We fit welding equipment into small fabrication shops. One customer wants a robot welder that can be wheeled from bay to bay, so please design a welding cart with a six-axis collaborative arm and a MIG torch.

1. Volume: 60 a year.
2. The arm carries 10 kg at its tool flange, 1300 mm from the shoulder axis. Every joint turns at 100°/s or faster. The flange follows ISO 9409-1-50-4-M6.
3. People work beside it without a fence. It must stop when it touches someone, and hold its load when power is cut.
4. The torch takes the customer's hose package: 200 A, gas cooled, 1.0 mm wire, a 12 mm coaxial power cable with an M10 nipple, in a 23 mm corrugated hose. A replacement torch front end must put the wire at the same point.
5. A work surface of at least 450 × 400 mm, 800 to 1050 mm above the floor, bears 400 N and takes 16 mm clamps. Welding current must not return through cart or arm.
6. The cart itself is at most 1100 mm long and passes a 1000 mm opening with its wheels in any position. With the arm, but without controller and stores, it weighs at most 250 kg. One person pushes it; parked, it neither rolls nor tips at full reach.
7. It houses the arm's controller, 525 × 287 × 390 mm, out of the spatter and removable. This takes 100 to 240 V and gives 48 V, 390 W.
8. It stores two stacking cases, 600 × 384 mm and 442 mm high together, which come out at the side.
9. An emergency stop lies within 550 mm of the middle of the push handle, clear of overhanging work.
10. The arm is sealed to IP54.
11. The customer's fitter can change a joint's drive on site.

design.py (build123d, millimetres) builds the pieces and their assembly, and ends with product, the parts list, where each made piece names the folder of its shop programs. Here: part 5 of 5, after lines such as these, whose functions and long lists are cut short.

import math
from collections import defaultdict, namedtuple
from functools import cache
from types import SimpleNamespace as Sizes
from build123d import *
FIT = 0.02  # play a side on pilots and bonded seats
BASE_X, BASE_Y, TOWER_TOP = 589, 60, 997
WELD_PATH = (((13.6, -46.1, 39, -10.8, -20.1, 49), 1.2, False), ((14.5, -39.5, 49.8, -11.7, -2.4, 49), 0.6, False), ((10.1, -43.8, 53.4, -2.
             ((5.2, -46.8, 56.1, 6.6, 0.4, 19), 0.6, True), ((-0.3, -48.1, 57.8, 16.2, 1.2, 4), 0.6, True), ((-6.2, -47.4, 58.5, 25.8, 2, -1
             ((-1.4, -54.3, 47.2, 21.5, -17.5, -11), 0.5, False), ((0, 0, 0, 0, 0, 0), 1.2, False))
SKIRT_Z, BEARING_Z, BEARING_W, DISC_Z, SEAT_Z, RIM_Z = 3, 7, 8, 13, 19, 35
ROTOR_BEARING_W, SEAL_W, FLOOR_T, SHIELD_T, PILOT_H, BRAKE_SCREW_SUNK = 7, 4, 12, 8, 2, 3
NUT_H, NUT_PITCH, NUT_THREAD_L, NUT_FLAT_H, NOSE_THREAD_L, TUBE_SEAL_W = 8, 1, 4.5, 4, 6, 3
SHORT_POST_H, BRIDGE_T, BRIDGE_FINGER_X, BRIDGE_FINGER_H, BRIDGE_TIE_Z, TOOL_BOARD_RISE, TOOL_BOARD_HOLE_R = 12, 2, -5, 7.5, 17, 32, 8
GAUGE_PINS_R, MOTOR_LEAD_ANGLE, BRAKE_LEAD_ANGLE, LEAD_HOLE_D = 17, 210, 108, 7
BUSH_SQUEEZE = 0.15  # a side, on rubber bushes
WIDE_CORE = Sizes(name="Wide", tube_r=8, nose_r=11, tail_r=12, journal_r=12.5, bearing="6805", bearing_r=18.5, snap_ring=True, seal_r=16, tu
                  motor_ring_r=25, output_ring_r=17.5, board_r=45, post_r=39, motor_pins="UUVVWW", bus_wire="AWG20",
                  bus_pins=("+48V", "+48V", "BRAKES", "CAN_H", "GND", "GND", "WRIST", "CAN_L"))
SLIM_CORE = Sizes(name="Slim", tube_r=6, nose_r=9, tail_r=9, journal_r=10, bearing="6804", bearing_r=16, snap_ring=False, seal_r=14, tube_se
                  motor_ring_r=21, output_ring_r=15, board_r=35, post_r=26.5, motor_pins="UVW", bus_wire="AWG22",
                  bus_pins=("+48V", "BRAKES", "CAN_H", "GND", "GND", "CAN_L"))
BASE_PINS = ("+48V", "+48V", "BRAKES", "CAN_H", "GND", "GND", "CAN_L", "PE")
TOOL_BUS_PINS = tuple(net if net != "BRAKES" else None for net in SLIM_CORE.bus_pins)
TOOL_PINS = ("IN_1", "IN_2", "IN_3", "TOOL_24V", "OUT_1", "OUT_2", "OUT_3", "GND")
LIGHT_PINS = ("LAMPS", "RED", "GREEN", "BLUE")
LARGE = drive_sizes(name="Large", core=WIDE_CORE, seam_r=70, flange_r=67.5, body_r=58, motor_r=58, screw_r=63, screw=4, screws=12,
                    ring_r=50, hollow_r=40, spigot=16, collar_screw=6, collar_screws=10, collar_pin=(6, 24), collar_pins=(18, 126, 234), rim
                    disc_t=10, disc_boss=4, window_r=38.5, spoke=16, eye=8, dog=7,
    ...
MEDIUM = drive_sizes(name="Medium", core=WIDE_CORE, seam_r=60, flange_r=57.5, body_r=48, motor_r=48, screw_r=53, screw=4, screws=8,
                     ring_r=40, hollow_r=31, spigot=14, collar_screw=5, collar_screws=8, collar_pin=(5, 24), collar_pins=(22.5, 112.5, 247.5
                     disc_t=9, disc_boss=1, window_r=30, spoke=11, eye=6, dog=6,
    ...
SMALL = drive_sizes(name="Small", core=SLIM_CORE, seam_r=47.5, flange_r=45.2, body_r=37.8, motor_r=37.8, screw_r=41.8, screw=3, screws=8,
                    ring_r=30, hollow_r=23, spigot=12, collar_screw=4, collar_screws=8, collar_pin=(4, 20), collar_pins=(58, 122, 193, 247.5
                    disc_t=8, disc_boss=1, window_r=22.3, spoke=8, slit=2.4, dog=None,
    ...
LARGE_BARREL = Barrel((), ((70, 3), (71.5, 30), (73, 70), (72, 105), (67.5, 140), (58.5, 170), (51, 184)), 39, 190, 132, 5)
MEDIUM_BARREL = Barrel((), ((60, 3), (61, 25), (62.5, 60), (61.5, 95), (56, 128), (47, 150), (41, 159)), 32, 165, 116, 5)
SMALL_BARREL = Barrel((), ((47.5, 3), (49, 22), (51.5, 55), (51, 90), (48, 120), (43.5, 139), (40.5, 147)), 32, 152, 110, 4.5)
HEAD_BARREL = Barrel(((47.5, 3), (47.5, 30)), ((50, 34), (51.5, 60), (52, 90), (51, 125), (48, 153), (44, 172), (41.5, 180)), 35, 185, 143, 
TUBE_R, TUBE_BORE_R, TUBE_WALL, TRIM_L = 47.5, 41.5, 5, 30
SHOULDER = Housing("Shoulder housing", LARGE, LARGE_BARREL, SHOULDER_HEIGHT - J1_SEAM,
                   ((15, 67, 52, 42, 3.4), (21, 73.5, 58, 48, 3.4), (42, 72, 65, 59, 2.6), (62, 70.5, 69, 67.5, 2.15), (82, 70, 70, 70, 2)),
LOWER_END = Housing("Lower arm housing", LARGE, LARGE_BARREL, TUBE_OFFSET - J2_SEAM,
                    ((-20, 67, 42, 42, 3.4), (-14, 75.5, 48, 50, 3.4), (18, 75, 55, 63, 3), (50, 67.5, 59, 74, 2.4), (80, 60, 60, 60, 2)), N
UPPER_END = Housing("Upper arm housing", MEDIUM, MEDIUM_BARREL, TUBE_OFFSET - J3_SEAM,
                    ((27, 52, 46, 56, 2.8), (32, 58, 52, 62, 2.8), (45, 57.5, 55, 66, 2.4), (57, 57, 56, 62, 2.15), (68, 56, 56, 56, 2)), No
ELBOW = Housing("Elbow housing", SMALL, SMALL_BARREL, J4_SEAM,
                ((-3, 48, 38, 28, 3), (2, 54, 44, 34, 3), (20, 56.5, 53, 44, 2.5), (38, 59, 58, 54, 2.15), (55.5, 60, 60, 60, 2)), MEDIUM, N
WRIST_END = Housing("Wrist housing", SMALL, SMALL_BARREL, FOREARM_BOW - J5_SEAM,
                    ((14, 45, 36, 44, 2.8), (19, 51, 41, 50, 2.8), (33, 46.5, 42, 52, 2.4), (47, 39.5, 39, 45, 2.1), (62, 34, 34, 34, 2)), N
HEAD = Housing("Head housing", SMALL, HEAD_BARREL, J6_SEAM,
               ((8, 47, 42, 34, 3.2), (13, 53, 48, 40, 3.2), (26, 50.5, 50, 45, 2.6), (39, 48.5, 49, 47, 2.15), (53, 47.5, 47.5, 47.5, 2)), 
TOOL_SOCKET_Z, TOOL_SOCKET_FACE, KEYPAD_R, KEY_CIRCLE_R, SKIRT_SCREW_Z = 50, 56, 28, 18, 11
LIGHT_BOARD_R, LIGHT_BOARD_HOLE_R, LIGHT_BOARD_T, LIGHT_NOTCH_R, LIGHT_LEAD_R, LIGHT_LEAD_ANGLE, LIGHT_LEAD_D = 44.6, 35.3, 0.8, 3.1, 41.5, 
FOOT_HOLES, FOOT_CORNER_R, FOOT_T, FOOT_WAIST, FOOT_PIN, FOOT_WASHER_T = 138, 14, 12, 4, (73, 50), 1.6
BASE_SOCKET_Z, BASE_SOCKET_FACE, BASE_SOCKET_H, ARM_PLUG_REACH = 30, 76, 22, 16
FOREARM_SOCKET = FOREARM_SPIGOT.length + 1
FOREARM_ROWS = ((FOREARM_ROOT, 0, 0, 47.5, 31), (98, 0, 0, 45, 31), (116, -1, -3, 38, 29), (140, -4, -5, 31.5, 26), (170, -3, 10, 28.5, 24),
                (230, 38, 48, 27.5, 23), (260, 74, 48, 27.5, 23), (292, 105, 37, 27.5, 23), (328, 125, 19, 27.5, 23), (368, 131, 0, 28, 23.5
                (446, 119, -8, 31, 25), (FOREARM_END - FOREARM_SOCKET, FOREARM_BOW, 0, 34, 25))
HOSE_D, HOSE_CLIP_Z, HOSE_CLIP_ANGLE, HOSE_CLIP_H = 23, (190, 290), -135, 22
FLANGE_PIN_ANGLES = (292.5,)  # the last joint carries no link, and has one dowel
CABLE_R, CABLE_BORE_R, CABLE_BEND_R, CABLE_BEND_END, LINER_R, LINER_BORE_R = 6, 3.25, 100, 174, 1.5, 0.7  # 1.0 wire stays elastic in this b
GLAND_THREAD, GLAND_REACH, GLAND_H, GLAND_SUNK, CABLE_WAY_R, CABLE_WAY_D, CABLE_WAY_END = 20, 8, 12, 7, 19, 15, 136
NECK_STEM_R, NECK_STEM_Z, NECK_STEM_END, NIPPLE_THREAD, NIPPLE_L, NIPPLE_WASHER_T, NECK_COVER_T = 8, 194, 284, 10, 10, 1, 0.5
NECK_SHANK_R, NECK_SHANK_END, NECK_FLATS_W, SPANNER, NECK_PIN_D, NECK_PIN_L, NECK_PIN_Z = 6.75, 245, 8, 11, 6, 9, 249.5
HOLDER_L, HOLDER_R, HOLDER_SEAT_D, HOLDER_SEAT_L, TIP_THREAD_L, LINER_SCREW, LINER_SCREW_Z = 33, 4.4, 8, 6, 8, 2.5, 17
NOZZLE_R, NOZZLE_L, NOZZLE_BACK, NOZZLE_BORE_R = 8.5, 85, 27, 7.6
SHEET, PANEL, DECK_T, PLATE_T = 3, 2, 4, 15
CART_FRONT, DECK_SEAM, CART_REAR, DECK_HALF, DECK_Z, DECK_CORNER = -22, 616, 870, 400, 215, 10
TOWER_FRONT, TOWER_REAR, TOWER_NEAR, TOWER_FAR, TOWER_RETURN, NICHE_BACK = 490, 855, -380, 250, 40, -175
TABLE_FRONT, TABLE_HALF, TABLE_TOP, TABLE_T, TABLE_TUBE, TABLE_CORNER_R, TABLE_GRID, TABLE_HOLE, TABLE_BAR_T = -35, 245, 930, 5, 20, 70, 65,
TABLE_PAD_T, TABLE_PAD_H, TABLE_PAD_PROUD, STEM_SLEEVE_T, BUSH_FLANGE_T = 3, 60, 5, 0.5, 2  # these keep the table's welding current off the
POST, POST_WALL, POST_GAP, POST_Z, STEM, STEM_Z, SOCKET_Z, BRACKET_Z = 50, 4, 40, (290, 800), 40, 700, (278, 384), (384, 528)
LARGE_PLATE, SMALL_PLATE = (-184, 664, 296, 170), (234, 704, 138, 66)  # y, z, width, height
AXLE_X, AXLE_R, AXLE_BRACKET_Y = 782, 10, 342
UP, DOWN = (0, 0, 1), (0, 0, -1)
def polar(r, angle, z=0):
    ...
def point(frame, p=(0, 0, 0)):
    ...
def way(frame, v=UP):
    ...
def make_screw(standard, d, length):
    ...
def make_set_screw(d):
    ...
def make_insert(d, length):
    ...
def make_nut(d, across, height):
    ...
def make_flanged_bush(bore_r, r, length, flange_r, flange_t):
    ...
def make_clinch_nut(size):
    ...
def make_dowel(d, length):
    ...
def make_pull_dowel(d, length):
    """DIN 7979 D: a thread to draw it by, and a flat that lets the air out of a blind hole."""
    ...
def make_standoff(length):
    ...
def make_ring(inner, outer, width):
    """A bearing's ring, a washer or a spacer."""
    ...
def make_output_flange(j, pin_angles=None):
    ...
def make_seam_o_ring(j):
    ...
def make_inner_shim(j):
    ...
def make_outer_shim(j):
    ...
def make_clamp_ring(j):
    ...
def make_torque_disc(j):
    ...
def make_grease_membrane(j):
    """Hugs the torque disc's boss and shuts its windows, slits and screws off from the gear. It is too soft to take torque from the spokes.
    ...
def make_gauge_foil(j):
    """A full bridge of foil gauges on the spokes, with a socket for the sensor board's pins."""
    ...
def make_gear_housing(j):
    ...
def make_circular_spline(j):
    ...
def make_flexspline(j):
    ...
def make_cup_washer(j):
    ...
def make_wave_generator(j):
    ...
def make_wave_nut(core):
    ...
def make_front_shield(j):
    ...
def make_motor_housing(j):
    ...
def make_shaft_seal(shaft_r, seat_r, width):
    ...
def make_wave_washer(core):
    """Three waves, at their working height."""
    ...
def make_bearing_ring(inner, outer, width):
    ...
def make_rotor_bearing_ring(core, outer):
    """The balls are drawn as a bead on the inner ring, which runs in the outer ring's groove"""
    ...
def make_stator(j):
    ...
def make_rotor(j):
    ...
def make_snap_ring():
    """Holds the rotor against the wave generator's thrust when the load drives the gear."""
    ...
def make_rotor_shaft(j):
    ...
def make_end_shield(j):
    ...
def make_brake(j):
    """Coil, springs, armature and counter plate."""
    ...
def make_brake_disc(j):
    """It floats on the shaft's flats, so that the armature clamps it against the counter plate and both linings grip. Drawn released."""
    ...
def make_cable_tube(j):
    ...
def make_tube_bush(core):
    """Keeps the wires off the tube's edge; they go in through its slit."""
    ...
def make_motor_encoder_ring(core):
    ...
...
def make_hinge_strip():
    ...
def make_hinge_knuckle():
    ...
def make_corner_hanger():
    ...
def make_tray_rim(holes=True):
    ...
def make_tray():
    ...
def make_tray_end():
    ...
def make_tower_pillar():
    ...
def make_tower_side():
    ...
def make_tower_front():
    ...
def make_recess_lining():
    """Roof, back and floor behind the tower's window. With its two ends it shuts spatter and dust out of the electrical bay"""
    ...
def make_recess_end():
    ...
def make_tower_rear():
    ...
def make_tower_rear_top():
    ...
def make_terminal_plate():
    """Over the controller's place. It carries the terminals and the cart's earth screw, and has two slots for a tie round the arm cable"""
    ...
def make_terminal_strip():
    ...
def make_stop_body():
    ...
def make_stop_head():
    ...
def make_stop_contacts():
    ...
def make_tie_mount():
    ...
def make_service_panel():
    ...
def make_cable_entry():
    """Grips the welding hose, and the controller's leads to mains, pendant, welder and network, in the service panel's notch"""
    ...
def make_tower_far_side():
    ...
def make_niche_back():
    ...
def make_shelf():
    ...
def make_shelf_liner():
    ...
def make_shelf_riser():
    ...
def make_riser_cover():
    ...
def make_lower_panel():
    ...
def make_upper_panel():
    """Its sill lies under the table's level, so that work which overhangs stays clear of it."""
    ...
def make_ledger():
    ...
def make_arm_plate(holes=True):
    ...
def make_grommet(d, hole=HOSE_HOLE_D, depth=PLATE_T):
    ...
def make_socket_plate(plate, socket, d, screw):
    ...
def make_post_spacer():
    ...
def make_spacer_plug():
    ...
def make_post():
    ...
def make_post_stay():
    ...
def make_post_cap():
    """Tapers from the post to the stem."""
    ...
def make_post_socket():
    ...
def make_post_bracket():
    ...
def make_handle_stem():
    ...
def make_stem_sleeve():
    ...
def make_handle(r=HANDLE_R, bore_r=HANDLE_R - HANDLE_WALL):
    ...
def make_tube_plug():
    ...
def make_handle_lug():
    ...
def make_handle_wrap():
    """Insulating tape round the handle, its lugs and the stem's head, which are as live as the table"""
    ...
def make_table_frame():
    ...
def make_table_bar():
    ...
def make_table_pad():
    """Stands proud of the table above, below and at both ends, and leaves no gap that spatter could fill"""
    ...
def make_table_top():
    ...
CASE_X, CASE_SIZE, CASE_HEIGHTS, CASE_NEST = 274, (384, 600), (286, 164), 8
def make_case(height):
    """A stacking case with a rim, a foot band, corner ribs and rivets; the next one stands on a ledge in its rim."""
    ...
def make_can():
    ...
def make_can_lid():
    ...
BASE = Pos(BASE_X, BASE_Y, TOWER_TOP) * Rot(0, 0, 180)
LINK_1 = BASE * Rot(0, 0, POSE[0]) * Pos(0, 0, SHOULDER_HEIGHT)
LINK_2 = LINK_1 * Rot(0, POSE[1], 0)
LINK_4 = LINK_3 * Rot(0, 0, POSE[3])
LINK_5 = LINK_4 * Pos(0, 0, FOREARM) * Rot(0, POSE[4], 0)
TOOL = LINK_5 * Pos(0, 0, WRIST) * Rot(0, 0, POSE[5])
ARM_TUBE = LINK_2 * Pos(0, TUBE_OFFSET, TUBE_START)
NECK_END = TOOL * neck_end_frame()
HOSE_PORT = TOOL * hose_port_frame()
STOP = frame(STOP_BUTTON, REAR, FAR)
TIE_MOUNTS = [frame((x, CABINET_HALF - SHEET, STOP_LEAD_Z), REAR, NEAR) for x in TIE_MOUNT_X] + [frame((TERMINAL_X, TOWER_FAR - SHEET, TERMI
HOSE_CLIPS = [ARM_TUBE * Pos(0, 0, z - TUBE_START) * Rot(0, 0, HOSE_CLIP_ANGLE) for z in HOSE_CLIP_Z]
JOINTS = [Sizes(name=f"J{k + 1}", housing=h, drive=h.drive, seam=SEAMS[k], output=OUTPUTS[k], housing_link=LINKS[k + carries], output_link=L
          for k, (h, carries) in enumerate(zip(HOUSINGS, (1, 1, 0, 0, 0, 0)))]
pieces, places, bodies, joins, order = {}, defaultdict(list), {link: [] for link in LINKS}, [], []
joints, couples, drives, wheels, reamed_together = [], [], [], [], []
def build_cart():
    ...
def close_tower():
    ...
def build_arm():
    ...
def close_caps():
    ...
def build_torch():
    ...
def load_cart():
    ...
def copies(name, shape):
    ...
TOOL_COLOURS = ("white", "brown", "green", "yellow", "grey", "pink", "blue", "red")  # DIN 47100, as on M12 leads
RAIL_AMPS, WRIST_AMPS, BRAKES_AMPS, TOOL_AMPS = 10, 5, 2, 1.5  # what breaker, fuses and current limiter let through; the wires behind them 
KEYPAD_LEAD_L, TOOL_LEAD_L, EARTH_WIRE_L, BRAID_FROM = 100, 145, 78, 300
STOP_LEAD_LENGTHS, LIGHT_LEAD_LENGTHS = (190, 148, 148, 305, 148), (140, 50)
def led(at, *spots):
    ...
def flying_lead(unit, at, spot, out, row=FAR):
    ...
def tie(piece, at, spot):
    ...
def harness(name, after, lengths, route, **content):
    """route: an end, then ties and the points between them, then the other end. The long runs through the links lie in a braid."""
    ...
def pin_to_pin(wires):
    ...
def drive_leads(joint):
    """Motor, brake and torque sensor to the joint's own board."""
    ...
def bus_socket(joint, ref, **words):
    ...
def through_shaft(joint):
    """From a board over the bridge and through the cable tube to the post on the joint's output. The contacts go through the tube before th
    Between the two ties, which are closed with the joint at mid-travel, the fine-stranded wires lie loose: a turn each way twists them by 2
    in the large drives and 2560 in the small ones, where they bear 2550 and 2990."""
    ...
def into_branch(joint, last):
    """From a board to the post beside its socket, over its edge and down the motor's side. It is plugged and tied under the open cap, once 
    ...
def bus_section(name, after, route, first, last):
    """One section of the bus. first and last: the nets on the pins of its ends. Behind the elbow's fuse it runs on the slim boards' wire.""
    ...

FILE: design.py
def tower_leads():
    """Stop button and earth screw to the terminal strip, whose other side takes the controller's leads."""
    terminal = lambda poles: {"on": "Terminal strip-1", "by": "ferrule", "at": (TERMINAL_X - 6, STRIP_Y + poles * STRIP_PITCH, TERMINAL_Z + STRIP_H), "out": UP, "row": FAR, "pitch": STRIP_PITCH}
    lug = {"on": "Earth screw-1", "by": "ring M6", "at": (TERMINAL_X, EARTH_Y, TERMINAL_Z), "out": FAR, "row": UP}
    ties = [{"tie": f"Tie mount-{k}", "at": point(at, (0, 0, TIE_MOUNT_H + STOP_LEAD_D / 2)), "along": way(at, REAR)} for k, at in enumerate(TIE_MOUNTS, 1)]
    into_tower = [(TOWER_FRONT, STOP_LEAD_Y, STOP_LEAD_Z), (TERMINAL_X - 15, STOP_LEAD_Y - 35, STOP_LEAD_Z), (TERMINAL_X, TOWER_FAR, STOP_LEAD_Z + 5)]
    stop = [flying_lead("Stop contacts-1", STOP, (0, 0, -47), DOWN, REAR), point(STOP, (35, 0, -85)), *ties[:-1], *into_tower, ties[-1], terminal(0.5)]
    cores = [[f"STOP_{contact}", str(pin), str(pin), colour, 0.1] for pin, (contact, colour) in enumerate(zip((11, 12, 21, 22), TOOL_COLOURS), 1)]
    return [harness("Stop lead", "Lead grommet-1", STOP_LEAD_LENGTHS, stop, cables=[{"kind": "4x0.5 control cable", "d": STOP_LEAD_D, "from": "in", "to": "out", "cores": cores}]),
            harness("Earth wire", "Terminal strip-1", [EARTH_WIRE_L], [lug, terminal(-2)], wires=pin_to_pin([("PE", "2.5 mm2 green-yellow", 0)]))]


def base_plug(side, mate, **words):
    """A half of the plug pair in the base. The connector is screwed in with its wires loose, and they get their housing afterwards.
    Both halves have the slack to be plugged, or parted, while the first joint is held a hand's width above the base."""
    return {"by": "Mini-Fit 2x4", "mates": mate, "at": point(BASE, (-36, 8, 16)), "out": way(BASE, side), "row": way(BASE, REAR), "fitted_in_place": True, **words}


def light_lead(joint):
    """From the light board, whose tape seals the hole, through the drive's flange and the housing's rim, and up the motor's side to a post and the tool board."""
    at, top, edge = joint.seam, SMALL.board_top + TOOL_BOARD_RISE, SLIM_CORE.board_r + 3
    route = [{"board": "Light board-1", "ref": "J1", "out": way(at)}, *led(at, *[polar(LIGHT_LEAD_R, LIGHT_LEAD_ANGLE, z) for z in (SEAT_Z, RIM_Z + 4, SMALL.shield_z)]),
             *led(at, polar(edge, 135, SMALL.board_top)), tie(joint.tool_posts[1], at, polar(SLIM_CORE.post_r + 4, 124, top - 11)),
             *led(at, polar(edge, 130, top), polar(edge - 4, 135, top + 16)), {"board": "Tool board-1", "ref": "J4", "fitted_in_place": True}]
    lead = harness("Light lead", "Light board-1", LIGHT_LEAD_LENGTHS, route,
                   wires=pin_to_pin((net, "AWG28 PTFE white", 0.05) if net == "LAMPS" else (net, f"AWG28 PTFE {net.lower()}", 0.02) for net in LIGHT_PINS))
    lead["runs"][0]["cover"] = "sleeve"
    return lead


def harnesses():
    j1, j2, j3, j4, j5, j6 = JOINTS
    wide, slim, top = WIDE_CORE.bus_pins, SLIM_CORE.bus_pins, SMALL.board_top + TOOL_BOARD_RISE
    forearm = led(LINK_4, *[(0, bow, z) for z, bow, *_ in FOREARM_ROWS[3::2]])
    tool = lambda ref: {"board": "Tool board-1", "ref": ref}
    inlet = flying_lead("Base connector-1", BASE * BASE_SOCKET, (0, 0, -14), DOWN)
    bus = [("Inlet", "Base connector-1", [inlet, *led(BASE, (-8, -35, 28), (-28, -38, 20)), base_plug(NEAR, "Base bus.in")], BASE_PINS, BASE_PINS),
           ("Base", j1.bridge, [base_plug(FAR, "Inlet bus.out", after="@joint J1"), *led(BASE, (-10, 50, 16), (25, 30, 18), (15, 8, 30)), *through_shaft(j1)[::-1]], BASE_PINS, wide),
           ("Shoulder", j2.bridge, into_branch(j1, j2) + through_shaft(j2)[::-1], wide, wide),
           ("Upper arm", "@joint J3", into_branch(j2, j3) + led(ARM_TUBE, (0, 0, 20), (0, 0, TUBE_L - 20)) + into_branch(j3, j3)[::-1], wide, wide),
           ("Elbow", j3.bridge, through_shaft(j3) + into_branch(j4, j4)[::-1], wide, slim),
           ("Forearm", j4.bridge, through_shaft(j4) + forearm + into_branch(j5, j5)[::-1], slim, slim),
           ("Wrist", j5.bridge, through_shaft(j5) + into_branch(j6, j6)[::-1], slim, slim),
           ("Tool", "Tool socket-1", [bus_socket(j6, "J1"), *led(j6.seam, polar(16, 62, top - 6), polar(4, 62, top), polar(8, 62, top + 27)), {**tool("J1"), "after": "Tool board-1"}],
            slim, TOOL_BUS_PINS)]
    outlet = [tool("J2"), *led(j6.seam, polar(33, -65, top + 17), polar(40, -65, top), polar(41, -70, SMALL.board_top), polar(41.5, -85, TOOL_SOCKET_Z + 20)),
              {**flying_lead("Tool socket-1", j6.seam * TOOL_SOCKET, (0, 0, -8), DOWN), "pitch": 1}]
    return ([bus_section(*section) for section in bus] + [lead for joint in JOINTS for lead in drive_leads(joint)] + tower_leads() + [light_lead(j6)]
            + [harness("Tool lead", "Tool board-1", [TOOL_LEAD_L], outlet,
                       wires=pin_to_pin((net, f"AWG26 PTFE flex {colour}", TOOL_AMPS if net in ("TOOL_24V", "GND") else 0.5 if "OUT" in net else 0.01) for net, colour in zip(TOOL_PINS, TOOL_COLOURS))),
               harness("Keypad lead", "Head cap gasket-1", [KEYPAD_LEAD_L], [flying_lead("Keypad-1", j6.seam, (0, 0, HEAD_BARREL.length), DOWN), tool("J3")],
                       wires=pin_to_pin([("KEYS", "AWG28 PTFE white", 0.001), ("GND", "AWG28 PTFE brown", 0.001)]))])


def hoses():
    """The corrugated hose round the power cable comes from the welder, a machine of its own. It has slack for work on the table, not for the joints' whole
    ranges, and is only drawn, as is the thin lead from collar to body, which carries nothing"""
    hose = [["cart", (CART_REAR, *ENTRY), FRONT], ["cart", (INSIDE_X[1], *ENTRY), FRONT], ["cart", (INSIDE_X[1] - 55, ENTRY[0] + 40, 350), UP], ["cart", (INSIDE_X[1] - 55, HOSE_HOLE[1], 740), UP]]
    hose += [["cart", (*HOSE_HOLE, PLATE_UNDER - 60), UP], ["cart", (*HOSE_HOLE, TOWER_TOP + 30), UP], ["shoulder", point(LINK_1, (-112, -25, 55))]]
    hose += [["upper arm", point(at, (TUBE_R + HOSE_CLIP_H, 0, 0)), way(at)] for at in HOSE_CLIPS]
    for link, at, spots in (("upper arm", LINK_2, [(-51, 65, 373), (68, -54, 399)]), ("forearm", LINK_4, [(-157, 119, 160), (-54, 169, 285), (51, 182, 453), (85, 156, 605)]),
                            ("wrist", LINK_5, [(121, 94, 139)])):
        hose += [[link, point(at, p)] for p in spots]
    hose.append(["flange", point(HOSE_PORT, (0, 0, GLAND_H)), way(HOSE_PORT, DOWN)])
    tether = [["flange", point(TOOL, p)] for p in ((-37, 0, 88), (-64, 3, 122), (-54, 0, 166), (-25, -3, 186))]
    return [{"d": HOSE_D, "finish": "black rubber", "through": hose}, {"d": 5, "finish": "black rubber", "through": tether}]


if __name__ == "__main__":
    build_cart()
    build_arm()
    close_caps()
    build_torch()
    close_tower()
    load_cart()
    assembly = Compound(children=[
        *copies("Front deck", make_front_deck()),  # Front deck
        *copies("Rear deck", make_rear_deck()),  # Rear deck
        *copies("Cross member", make_cross_member()),  # Cross member
        *copies("Castor pad", make_castor_pad()),  # Castor pad
        *copies("Axle bracket", make_axle_bracket()),  # Axle bracket
        *copies("Axle", make_axle()),  # Axle
        *copies("Tower front", make_tower_front()),  # Tower front
        *copies("Clinch nut M5", make_clinch_nut(5)),  # Clinch nut M5
        *copies("Clinch nut M6", make_clinch_nut(6)),  # Clinch nut M6
        *copies("Terminal plate", make_terminal_plate()),  # Terminal plate
        *copies("Recess lining", make_recess_lining()),  # Recess lining
        *copies("Recess end", make_recess_end()),  # Recess end
        *copies("Niche back", make_niche_back()),  # Niche back

        *copies("Tower rear", make_tower_rear()),  # Tower rear
        *copies("Tower rear top", make_tower_rear_top()),  # Tower rear top
        *copies("Shelf", make_shelf()),  # Shelf
        *copies("Tower pillar", make_tower_pillar()),  # Tower pillar
        *copies("Tower side", make_tower_side()),  # Tower side
        *copies("Shelf riser", make_shelf_riser()),  # Shelf riser
        *copies("Tower far side", make_tower_far_side()),  # Tower far side
        *copies("Ledger", make_ledger()),  # Ledger
        *copies("Foot rail", make_foot_rail()),  # Foot rail
        *copies("Bay post", make_bay_post()),  # Bay post
        *copies("Cabinet wall", make_cabinet_wall()),  # Cabinet wall
        *copies("Button screw M6x12", make_screw("ISO7380", 6, 12)),  # Button screw M6x12
        *copies("Cabinet top", make_cabinet_top()),  # Cabinet top
        *copies("Clinch nut M4", make_clinch_nut(4)),  # Clinch nut M4
        *copies("Bay strip", make_bay_strip()),  # Bay strip
        *copies("Latch keeper", make_latch_keeper()),  # Latch keeper
        *copies("Hinge strip", make_hinge_strip()),  # Hinge strip
        *copies("Hinge knuckle", make_hinge_knuckle()),  # Hinge knuckle
        *copies("Foot lip", make_foot_lip()),  # Foot lip
        *copies("Deck pad", make_deck_pad()),  # Deck pad
        *copies("Bumper", make_bumper()),  # Bumper
        *copies("Corner hanger", make_corner_hanger()),  # Corner hanger
        *copies("Post spacer", make_post_spacer()),  # Post spacer
        *copies("Post stay", make_post_stay()),  # Post stay
        *copies("Post", make_post()),  # Post
        *copies("Post socket", make_post_socket()),  # Post socket
        *copies("Castor plate", make_castor_plate()),  # Castor plate
        *copies("Castor fork", make_castor_fork()),  # Castor fork
        *copies("Castor wheel", make_wheel(6.1)),  # Castor wheel
        *copies("Button screw M10x16", make_screw("ISO7380", 10, 16)),  # Button screw M10x16
        *copies("Rear wheel", make_wheel(AXLE_R + 0.1)),  # Rear wheel
        *copies("Axle washer", make_ring(5.25, 20, 3)),  # Axle washer
        *copies("Button screw M10x20", make_screw("ISO7380", 10, 20)),  # Button screw M10x20
        *copies("Coolant plate", make_socket_plate(LARGE_PLATE, LARGE_SOCKET, 24, 6)),  # Coolant plate
        *copies("Coolant coupling", make_panel_socket(24, 14, 25, 22, 6, rim=6)),  # Coolant coupling
        *copies("Coolant coupling nut", make_nut(24, 30, 6)),  # Coolant coupling nut
        *copies("Coolant coupling cap", make_socket_cap(25, 26)),  # Coolant coupling cap
        *copies("Large washer M6", make_ring(3.2, 9, FOOT_WASHER_T)),  # Large washer M6
        *copies("Earth screw", make_screw("ISO7380", 6, 10)),  # Earth screw
        *copies("Gas plate", make_socket_plate(SMALL_PLATE, SMALL_SOCKET, 16, 5)),  # Gas plate
        *copies("Gas coupling", make_panel_socket(16, 14, 21, 12, 3)),  # Gas coupling
        *copies("Gas coupling nut", make_nut(16, 22, 6)),  # Gas coupling nut
        *copies("Gas coupling cap", make_socket_cap(21, 22)),  # Gas coupling cap
        *copies("Button screw M5x8", make_screw("ISO7380", 5, 8)),  # Button screw M5x8
        *copies("Spacer plug", make_spacer_plug()),  # Spacer plug
        *copies("Post bracket", make_post_bracket()),  # Post bracket
        *copies("Button screw M4x8", make_screw("ISO7380", 4, 8)),  # Button screw M4x8
        *copies("Lower panel", make_lower_panel()),  # Lower panel
        *copies("Upper panel", make_upper_panel()),  # Upper panel
        *copies("Riser cover", make_riser_cover()),  # Riser cover
        *copies("Shelf liner", make_shelf_liner()),  # Shelf liner
        *copies("Stop body", make_stop_body()),  # Stop body
        *copies("Stop head", make_stop_head()),  # Stop head
        *copies("Stop nut", make_nut(STOP_THREAD, 27, 6)),  # Stop nut
        *copies("Stop contacts", make_stop_contacts()),  # Stop contacts
        *copies("Tie mount", make_tie_mount()),  # Tie mount
        *copies("Lead grommet", make_grommet(STOP_LEAD_D, STOP_LEAD_HOLE_D, 2 * SHEET)),  # Lead grommet
        *copies("Washer M6", make_ring(3.2, 6, FOOT_WASHER_T)),  # Washer M6
        *copies("Terminal strip", make_terminal_strip()),  # Terminal strip
        *copies("Service panel", make_service_panel()),  # Service panel
        *copies("Cable entry", make_cable_entry()),  # Cable entry
        *copies("Tray", make_tray()),  # Tray
        *copies("Tray end", make_tray_end()),  # Tray end
        *copies("Tray rim", make_tray_rim()),  # Tray rim
        *copies("Countersunk screw M4x10", make_screw("ISO10642", 4, 10)),  # Countersunk screw M4x10
        *copies("Post cap", make_post_cap()),  # Post cap
        *copies("Table frame", make_table_frame()),  # Table frame
        *copies("Table bar", make_table_bar()),  # Table bar
        *copies("Table top", make_table_top()),  # Table top
        *copies("Handle lug", make_handle_lug()),  # Handle lug
        *copies("Handle", make_handle()),  # Handle
        *copies("Handle stem", make_handle_stem()),  # Handle stem
        *copies("Stem sleeve", make_stem_sleeve()),  # Stem sleeve
        *copies("Handle wrap", make_handle_wrap()),  # Handle wrap
        *copies("Table pad", make_table_pad()),  # Table pad
        *copies("Tube plug", make_tube_plug()),  # Tube plug
        *copies("Insulating bush M6", make_flanged_bush(3.1, 4, TABLE_BAR_T - 0.5, 7.5, BUSH_FLANGE_T)),  # Insulating bush M6
        *copies("Button screw M6x20", make_screw("ISO7380", 6, 20)),  # Button screw M6x20
        *copies("Insulating bush M5", make_flanged_bush(2.6, 3.5, POST_WALL - 0.5, 7, BUSH_FLANGE_T)),  # Insulating bush M5
        *copies("Button screw M5x12", make_screw("ISO7380", 5, 12)),  # Button screw M5x12
        *copies("Button screw M5x10", make_screw("ISO7380", 5, 10)),  # Button screw M5x10
        *copies("Arm plate", make_arm_plate()),  # Arm plate
        *copies("Countersunk screw M10x25", make_screw("ISO10642", 10, 25)),  # Countersunk screw M10x25
        *copies("Hose grommet", make_grommet(HOSE_D)),  # Hose grommet
        *copies("Cable grommet", make_grommet(ARM_CABLE_D)),  # Cable grommet
        *copies("Dowel 5x12", make_dowel(5, 12)),  # Dowel 5x12
        *copies("Base", make_base()),  # Base
        *copies("Washer M8", make_ring(4.2, 8, FOOT_WASHER_T)),  # Washer M8
        *copies("Cap screw M8x25", make_screw("ISO4762", 8, 25)),  # Cap screw M8x25
        *copies("Base connector", make_panel_socket(16, 14, 10.5, BASE_SOCKET_H)),  # Base connector
        *copies("Large output flange", make_output_flange(LARGE)),  # Large output flange
        *copies("Large seam O-ring", make_seam_o_ring(LARGE)),  # Large seam O-ring
        *copies("Large clamp ring", make_clamp_ring(LARGE)),  # Large clamp ring
        *copies("Large inner shim", make_inner_shim(LARGE)),  # Large inner shim
        *copies("Large outer shim", make_outer_shim(LARGE)),  # Large outer shim
        *copies("Large output bearing inner ring", make_bearing_ring(LARGE.ring_r, LARGE.ring_r + 3.95, BEARING_W)),  # Large output bearing inner ring
        *copies("Large output bearing outer ring", make_bearing_ring(LARGE.ring_r + 4, LARGE.race_r, BEARING_W)),  # Large output bearing outer ring
        *copies("Large torque disc", make_torque_disc(LARGE)),  # Large torque disc
        *copies("Large grease membrane", make_grease_membrane(LARGE)),  # Large grease membrane
        *copies("Cap screw M5x12", make_screw("ISO4762", 5, 12)),  # Cap screw M5x12
        *copies("Large gauge foil", make_gauge_foil(LARGE)),  # Large gauge foil
        *copies("Standoff M3x5", make_standoff(5)),  # Standoff M3x5
        *copies("Sensor board", make_sensor_board()),  # Sensor board
        *copies("Standoff M3x12", make_standoff(12)),  # Standoff M3x12
        *copies("Cap screw M3x5", make_screw("ISO4762", 3, 5)),  # Cap screw M3x5
        *copies("Standoff M3x20", make_standoff(20)),  # Standoff M3x20
        *copies("Large cable tube", make_cable_tube(LARGE)),  # Large cable tube
        *copies("Large gear housing", make_gear_housing(LARGE)),  # Large gear housing
        *copies("Dowel 4x10", make_dowel(4, 10)),  # Dowel 4x10
        *copies("Large flexspline", make_flexspline(LARGE)),  # Large flexspline
        *copies("Large cup washer", make_cup_washer(LARGE)),  # Large cup washer
        *copies("Cap screw M8x20", make_screw("ISO4762", 8, 20)),  # Cap screw M8x20
        *copies("Large circular spline", make_circular_spline(LARGE)),  # Large circular spline
        *copies("Large wave generator", make_wave_generator(LARGE)),  # Large wave generator
        *copies("Large motor housing", make_motor_housing(LARGE)),  # Large motor housing
        *copies("Cap screw M5x30", make_screw("ISO4762", 5, 30)),  # Cap screw M5x30
        *copies("Wide shaft seal", make_shaft_seal(WIDE_CORE.journal_r, WIDE_CORE.seal_r, SEAL_W)),  # Wide shaft seal
        *copies("Wide wave nut", make_wave_nut(WIDE_CORE)),  # Wide wave nut
        *copies("Wide tube seal", make_shaft_seal(WIDE_CORE.tube_r, WIDE_CORE.tube_seal_r, TUBE_SEAL_W)),  # Wide tube seal
        *copies("Wide wave washer", make_wave_washer(WIDE_CORE)),  # Wide wave washer
        *copies("Bearing 6805 inner ring", make_rotor_bearing_ring(WIDE_CORE, outer=False)),  # Bearing 6805 inner ring
        *copies("Bearing 6805 outer ring", make_rotor_bearing_ring(WIDE_CORE, outer=True)),  # Bearing 6805 outer ring
        *copies("Rotor snap ring", make_snap_ring()),  # Rotor snap ring
        *copies("Large rotor shaft", make_rotor_shaft(LARGE)),  # Large rotor shaft
        *copies("Large rotor", make_rotor(LARGE)),  # Large rotor
        *copies("Large front shield", make_front_shield(LARGE)),  # Large front shield
        *copies("Large stator", make_stator(LARGE)),  # Large stator
        *copies("Large end shield", make_end_shield(LARGE)),  # Large end shield
        *copies("Cap screw M4x50", make_screw("ISO4762", 4, 50)),  # Cap screw M4x50
        *copies("Cap screw M4x12", make_screw("ISO4762", 4, 12)),  # Cap screw M4x12
        *copies("Lead bush", make_ring(LEAD_HOLE_D / 2 - 0.5, LEAD_HOLE_D / 2 + BUSH_SQUEEZE, SHIELD_T)),  # Lead bush
        *copies("Large brake", make_brake(LARGE)),  # Large brake
        *copies("Large brake disc", make_brake_disc(LARGE)),  # Large brake disc
        *copies("Cap screw M3x25", make_screw("ISO4762", 3, 25)),  # Cap screw M3x25
        *copies("Wide motor encoder ring", make_motor_encoder_ring(WIDE_CORE)),  # Wide motor encoder ring
        *copies("Wide output encoder ring", make_bearing_ring(WIDE_CORE.tube_r - FIT / 2, WIDE_CORE.output_ring_r, 2.4)),  # Wide output encoder ring
        *copies("Standoff M3x30", make_standoff(30)),  # Standoff M3x30
        *copies("Wide drive board", make_drive_board(WIDE_CORE)),  # Wide drive board
        *copies("Wide tube guide", make_tube_guide(WIDE_CORE)),  # Wide tube guide
        *copies("Wide tie bridge", make_tie_bridge(WIDE_CORE)),  # Wide tie bridge
        *copies("Cap screw M3x6", make_screw("ISO4762", 3, 6)),  # Cap screw M3x6
        *copies("Shoulder housing", make_housing(SHOULDER)),  # Shoulder housing
        *copies("Button screw M4x25", make_screw("ISO7380", 4, 25)),  # Button screw M4x25
        *copies("Dowel 6x24", make_pull_dowel(6, 24)),  # Dowel 6x24
        *copies("Countersunk screw M6x25", make_screw("ISO10642", 6, 25)),  # Countersunk screw M6x25
        *copies("Large seam band", make_band(LARGE.seam_r, band_width(LARGE))),  # Large seam band
        *copies("Lower arm housing", make_housing(LOWER_END)),  # Lower arm housing
        *copies("Arm tube", make_arm_tube()),  # Arm tube
        *copies("Countersunk screw M5x12", make_screw("ISO10642", 5, 12)),  # Countersunk screw M5x12
        *copies("Medium output flange", make_output_flange(MEDIUM)),  # Medium output flange
        *copies("Medium seam O-ring", make_seam_o_ring(MEDIUM)),  # Medium seam O-ring
        *copies("Medium clamp ring", make_clamp_ring(MEDIUM)),  # Medium clamp ring
        *copies("Medium inner shim", make_inner_shim(MEDIUM)),  # Medium inner shim
        *copies("Medium outer shim", make_outer_shim(MEDIUM)),  # Medium outer shim
        *copies("Medium output bearing inner ring", make_bearing_ring(MEDIUM.ring_r, MEDIUM.ring_r + 3.95, BEARING_W)),  # Medium output bearing inner ring
        *copies("Medium output bearing outer ring", make_bearing_ring(MEDIUM.ring_r + 4, MEDIUM.race_r, BEARING_W)),  # Medium output bearing outer ring
        *copies("Medium torque disc", make_torque_disc(MEDIUM)),  # Medium torque disc
        *copies("Medium grease membrane", make_grease_membrane(MEDIUM)),  # Medium grease membrane
        *copies("Medium gauge foil", make_gauge_foil(MEDIUM)),  # Medium gauge foil
        *copies("Medium cable tube", make_cable_tube(MEDIUM)),  # Medium cable tube
        *copies("Medium gear housing", make_gear_housing(MEDIUM)),  # Medium gear housing
        *copies("Medium flexspline", make_flexspline(MEDIUM)),  # Medium flexspline
        *copies("Medium cup washer", make_cup_washer(MEDIUM)),  # Medium cup washer
        *copies("Cap screw M6x16", make_screw("ISO4762", 6, 16)),  # Cap screw M6x16
        *copies("Medium circular spline", make_circular_spline(MEDIUM)),  # Medium circular spline
        *copies("Medium wave generator", make_wave_generator(MEDIUM)),  # Medium wave generator
        *copies("Medium motor housing", make_motor_housing(MEDIUM)),  # Medium motor housing
        *copies("Cap screw M4x25", make_screw("ISO4762", 4, 25)),  # Cap screw M4x25
        *copies("Medium rotor shaft", make_rotor_shaft(MEDIUM)),  # Medium rotor shaft
        *copies("Medium rotor", make_rotor(MEDIUM)),  # Medium rotor
        *copies("Medium front shield", make_front_shield(MEDIUM)),  # Medium front shield
        *copies("Medium stator", make_stator(MEDIUM)),  # Medium stator
        *copies("Medium end shield", make_end_shield(MEDIUM)),  # Medium end shield
        *copies("Cap screw M3x45", make_screw("ISO4762", 3, 45)),  # Cap screw M3x45
        *copies("Cap screw M3x12", make_screw("ISO4762", 3, 12)),  # Cap screw M3x12
        *copies("Medium brake", make_brake(MEDIUM)),  # Medium brake
        *copies("Medium brake disc", make_brake_disc(MEDIUM)),  # Medium brake disc
        *copies("Cap screw M3x20", make_screw("ISO4762", 3, 20)),  # Cap screw M3x20
        *copies("Standoff M3x25", make_standoff(25)),  # Standoff M3x25
        *copies("Upper arm housing", make_housing(UPPER_END)),  # Upper arm housing
        *copies("Lower trim shell", make_trim_shell(LOWER_END)),  # Lower trim shell
        *copies("Countersunk screw M3x8", make_screw("ISO10642", 3, 8)),  # Countersunk screw M3x8
        *copies("Upper trim shell", make_trim_shell(UPPER_END)),  # Upper trim shell
        *copies("Hose clip", make_hose_clip()),  # Hose clip
        *copies("Small output flange", make_output_flange(SMALL)),  # Small output flange
        *copies("Head output flange", make_output_flange(SMALL, FLANGE_PIN_ANGLES)),  # Head output flange
        *copies("Small seam O-ring", make_seam_o_ring(SMALL)),  # Small seam O-ring
        *copies("Small clamp ring", make_clamp_ring(SMALL)),  # Small clamp ring
        *copies("Small inner shim", make_inner_shim(SMALL)),  # Small inner shim
        *copies("Small outer shim", make_outer_shim(SMALL)),  # Small outer shim
        *copies("Small output bearing inner ring", make_bearing_ring(SMALL.ring_r, SMALL.ring_r + 3.95, BEARING_W)),  # Small output bearing inner ring
        *copies("Small output bearing outer ring", make_bearing_ring(SMALL.ring_r + 4, SMALL.race_r, BEARING_W)),  # Small output bearing outer ring
        *copies("Small torque disc", make_torque_disc(SMALL)),  # Small torque disc
        *copies("Small grease membrane", make_grease_membrane(SMALL)),  # Small grease membrane
        *copies("Small gauge foil", make_gauge_foil(SMALL)),  # Small gauge foil
        *copies("Small cable tube", make_cable_tube(SMALL)),  # Small cable tube
        *copies("Small gear housing", make_gear_housing(SMALL)),  # Small gear housing
        *copies("Dowel 3x10", make_dowel(3, 10)),  # Dowel 3x10
        *copies("Small flexspline", make_flexspline(SMALL)),  # Small flexspline
        *copies("Small cup washer", make_cup_washer(SMALL)),  # Small cup washer
        *copies("Small circular spline", make_circular_spline(SMALL)),  # Small circular spline
        *copies("Small wave generator", make_wave_generator(SMALL)),  # Small wave generator
        *copies("Small motor housing", make_motor_housing(SMALL)),  # Small motor housing
        *copies("Slim shaft seal", make_shaft_seal(SLIM_CORE.journal_r, SLIM_CORE.seal_r, SEAL_W)),  # Slim shaft seal
        *copies("Slim wave nut", make_wave_nut(SLIM_CORE)),  # Slim wave nut
        *copies("Slim tube seal", make_shaft_seal(SLIM_CORE.tube_r, SLIM_CORE.tube_seal_r, TUBE_SEAL_W)),  # Slim tube seal
        *copies("Slim wave washer", make_wave_washer(SLIM_CORE)),  # Slim wave washer
        *copies("Bearing 6804 inner ring", make_rotor_bearing_ring(SLIM_CORE, outer=False)),  # Bearing 6804 inner ring
        *copies("Bearing 6804 outer ring", make_rotor_bearing_ring(SLIM_CORE, outer=True)),  # Bearing 6804 outer ring
        *copies("Small rotor shaft", make_rotor_shaft(SMALL)),  # Small rotor shaft
        *copies("Small rotor", make_rotor(SMALL)),  # Small rotor
        *copies("Small front shield", make_front_shield(SMALL)),  # Small front shield
        *copies("Small stator", make_stator(SMALL)),  # Small stator
        *copies("Small end shield", make_end_shield(SMALL)),  # Small end shield
        *copies("Cap screw M3x35", make_screw("ISO4762", 3, 35)),  # Cap screw M3x35
        *copies("Small brake", make_brake(SMALL)),  # Small brake
        *copies("Small brake disc", make_brake_disc(SMALL)),  # Small brake disc
        *copies("Cap screw M3x16", make_screw("ISO4762", 3, 16)),  # Cap screw M3x16
        *copies("Slim motor encoder ring", make_motor_encoder_ring(SLIM_CORE)),  # Slim motor encoder ring
        *copies("Slim output encoder ring", make_bearing_ring(SLIM_CORE.tube_r - FIT / 2, SLIM_CORE.output_ring_r, 2.4)),  # Slim output encoder ring
        *copies("Standoff M3x22", make_standoff(22)),  # Standoff M3x22
        *copies("Slim drive board", make_drive_board(SLIM_CORE)),  # Slim drive board
        *copies("Slim tube guide", make_tube_guide(SLIM_CORE)),  # Slim tube guide
        *copies("Slim tie bridge", make_tie_bridge(SLIM_CORE)),  # Slim tie bridge
        *copies("Elbow housing", make_housing(ELBOW)),  # Elbow housing
        *copies("Button screw M3x25", make_screw("ISO7380", 3, 25)),  # Button screw M3x25
        *copies("Dowel 5x24", make_pull_dowel(5, 24)),  # Dowel 5x24
        *copies("Countersunk screw M5x25", make_screw("ISO10642", 5, 25)),  # Countersunk screw M5x25
        *copies("Medium seam band", make_band(MEDIUM.seam_r, band_width(MEDIUM))),  # Medium seam band
        *copies("Forearm adapter", make_forearm_adapter()),  # Forearm adapter
        *copies("Dowel 4x20", make_pull_dowel(4, 20)),  # Dowel 4x20
        *copies("Countersunk screw M4x20", make_screw("ISO10642", 4, 20)),  # Countersunk screw M4x20
        *copies("Small seam band", make_band(SMALL.seam_r, band_width(SMALL))),  # Small seam band
        *copies("Forearm", make_forearm()),  # Forearm
        *copies("Countersunk screw M4x25", make_screw("ISO10642", 4, 25)),  # Countersunk screw M4x25
        *copies("Wrist housing", make_housing(WRIST_END)),  # Wrist housing
        *copies("Countersunk screw M4x12", make_screw("ISO10642", 4, 12)),  # Countersunk screw M4x12
        *copies("Forearm band", make_band(FOREARM_ROWS[-1][3], FOREARM_SOCKET)),  # Forearm band
        *copies("Standoff M3x18", make_standoff(18)),  # Standoff M3x18
        *copies("Head housing", make_housing(HEAD)),  # Head housing
        *copies("Tool socket", make_panel_socket(12, 8, 9.5, 8)),  # Tool socket
        *copies("Tool socket cap", make_socket_cap(9.5, 15)),  # Tool socket cap
        *copies("Tool board", make_tool_board()),  # Tool board
        *copies("Set screw M3x3", make_set_screw(3)),  # Set screw M3x3
        *copies("Tool flange", make_tool_flange()),  # Tool flange
        *copies("Light board", make_light_board()),  # Light board
        *copies("Light ring", make_light_ring()),  # Light ring
        *copies("Wide tube bush", make_tube_bush(WIDE_CORE)),  # Wide tube bush
        *copies("Large cap gasket", make_cap_gasket(LARGE_BARREL)),  # Large cap gasket
        *copies("Large cap", make_cap(LARGE_BARREL)),  # Large cap
        *copies("Insert M3", make_insert(3, 4)),  # Insert M3
        *copies("Countersunk screw M3x12", make_screw("ISO10642", 3, 12)),  # Countersunk screw M3x12
        *copies("Medium cap gasket", make_cap_gasket(MEDIUM_BARREL)),  # Medium cap gasket
        *copies("Medium cap", make_cap(MEDIUM_BARREL)),  # Medium cap
        *copies("Slim tube bush", make_tube_bush(SLIM_CORE)),  # Slim tube bush
        *copies("Small cap gasket", make_cap_gasket(SMALL_BARREL)),  # Small cap gasket
        *copies("Small cap", make_cap(SMALL_BARREL)),  # Small cap
        *copies("Head cap gasket", make_cap_gasket(HEAD_BARREL)),  # Head cap gasket
        *copies("Head cap", make_cap(HEAD_BARREL)),  # Head cap
        *copies("Keypad", make_keypad()),  # Keypad
        *copies("Dowel 6x12", make_pull_dowel(6, 12)),  # Dowel 6x12
        *copies("Torch mount", make_torch_mount()),  # Torch mount
        *copies("Cap screw M6x20", make_screw("ISO4762", 6, 20)),  # Cap screw M6x20
        *copies("Torch insulator", make_torch_insulator()),  # Torch insulator
        *copies("Insert M4", make_insert(4, 8)),  # Insert M4

        *copies("Washer M5", make_ring(2.65, 5, 1)),  # Washer M5
        *copies("Cap screw M5x20", make_screw("ISO4762", 5, 20)),  # Cap screw M5x20
        *copies("Torch collar", make_torch_collar()),  # Torch collar
        *copies("Torch body", make_torch_body()),  # Torch body
        *copies("Hose fitting", make_hose_fitting()),  # Hose fitting
        *copies("Neck stem", make_neck_stem()),  # Neck stem
        *copies("Torch neck", make_torch_neck()),  # Torch neck
        *copies("Neck jacket", make_neck_jacket()),  # Neck jacket
        *copies("Nose liner", make_nose_liner()),  # Nose liner
        *copies("Neck pin", make_neck_pin()),  # Neck pin
        *copies("Set screw M2.5x2.5", make_set_screw(LINER_SCREW)),  # Set screw M2.5x2.5
        *copies("Tip holder", make_tip_holder()),  # Tip holder
        *copies("Neck cover", make_neck_cover()),  # Neck cover
        *copies("Neck cone", make_neck_cone()),  # Neck cone
        *copies("Torch sleeve", make_torch_sleeve()),  # Torch sleeve
        *copies("Contact tip", make_contact_tip()),  # Contact tip
        *copies("Nozzle bush", make_nozzle_bush()),  # Nozzle bush
        *copies("Gas nozzle", make_gas_nozzle()),  # Gas nozzle
        *copies("Power cable", make_power_cable()),  # Power cable
        *copies("Nipple washer", make_ring(5.1, NECK_SHANK_R, NIPPLE_WASHER_T)),  # Nipple washer
        *copies("Wire liner", make_wire_liner()),  # Wire liner
        *copies("Set screw M6x6", make_set_screw(6)),  # Set screw M6x6
        *copies("Lower case", make_case(CASE_HEIGHTS[0])),  # Lower case
        *copies("Upper case", make_case(CASE_HEIGHTS[1])),  # Upper case
        *copies("Can", make_can()),  # Can
        *copies("Can lid", make_can_lid()),  # Can lid
    ])

    product = {
        "name": "Cobot welding cart with torch",
        "yearly": 60,
        "pieces": pieces,
        "bodies": bodies,
        "joins": joins,
        "tolerances": {"together": reamed_together},
        "joints": joints,
        "couples": couples,
        "drives": drives,
        "tools": [{"on": "Tool flange-1", "at": TOOL.position, "payload_kg": 10}],
        "rolls": {"along": [1, 0, 0], "wheels": wheels},
        "harnesses": harnesses(),
        # Supply: the controller, which is left out, stands in the tower with the mains fuse, the braking shunt and the safety relay. The arm cable brings two rails from it:
        # +48V for the drives (electronic breaker: 10 A, 20 A for two seconds), and BRAKES, 48 V 1.3 A (2 A fuse), which feeds the brake coils alone.
        # The stop button, by its stop lead and the terminal strip, and the pendant's drop the safety relay, which cuts both rails; no motor can feed BRAKES, so the springs close the brakes.
        # The bus carries both rails, and CAN as a twisted pair, from the plug pair in the base and then from board to board (J1, J2).
        # A 5 A fuse on the elbow's board feeds the three wrist drives and the tool board.
        # Each drive board makes 12 V, 0.15 A for its gate drivers and 3.3 V, 0.1 A for its logic. On it: motor on J3 (18, 12 or 4 A; 21, 15.3 or 6.9 A at peak torque) by its
        # motor lead; brake on J5 by its brake lead; torque sensor, 3.3 V and I2C, on J4 by its sensor lead. Three chips on the underside read the encoder rings; the count of
        # whole turns is stored at power-off, when the brake holds the joint. There is no fan.
        # The tool board ends the CAN bus with 120 ohm, reads the keypad on J3, and gives the tool socket 24 V 1.5 A, three inputs and three outputs on J2 by the tool lead.
        # A current-limited switch holds that supply and the outputs to 1.7 A together; the board's logic and the lamps are fed ahead of it, and outlive a shorted tool.
        # On J4 it switches the light board by the light lead (24 V, 0.1 A fuse): green for servo on, blue for hand guiding, red for a fault.
        # Earth: the cart by its earth screw, earth wire and the terminal strip, the arm by the arm cable's earth core and screen on the base connector's shell.
        # Welding: 200 A from the welder by power cable, stem, neck and holder to the contact tip, and back by a clamp on the insulated table; collar, body, sleeve and nozzle are dead.
        "cables": hoses(),
        "order": order,
        "carries": [{"on": ["Table top-1"], "newtons": 400}],
        "spec": {"grams": 225000,  # the arm's 33 kg, and an estimate for cart and torch
                 "volts": 48, "watts": 390, "mates": [["Tool flange-1", "PCD 50"]],
                 "flows": [{"of": "argon", "bar": 0.05, "in": point(HOSE_PORT, ((LINER_R + CABLE_BORE_R) / 2, 0, GLAND_H - 2)),
                            "out": point(NECK_END, (5.2, 0, NOZZLE_L - NOZZLE_BACK - 3)), "bore": 1.4}]},
        "show": [{"move": {"roll": -300}, "seconds": 0.8}] + [{"move": {joint.name: angle for joint, angle in zip(JOINTS, angles)}, "seconds": seconds, "steady": welding}
                                                               for angles, seconds, welding in WELD_PATH],
    }
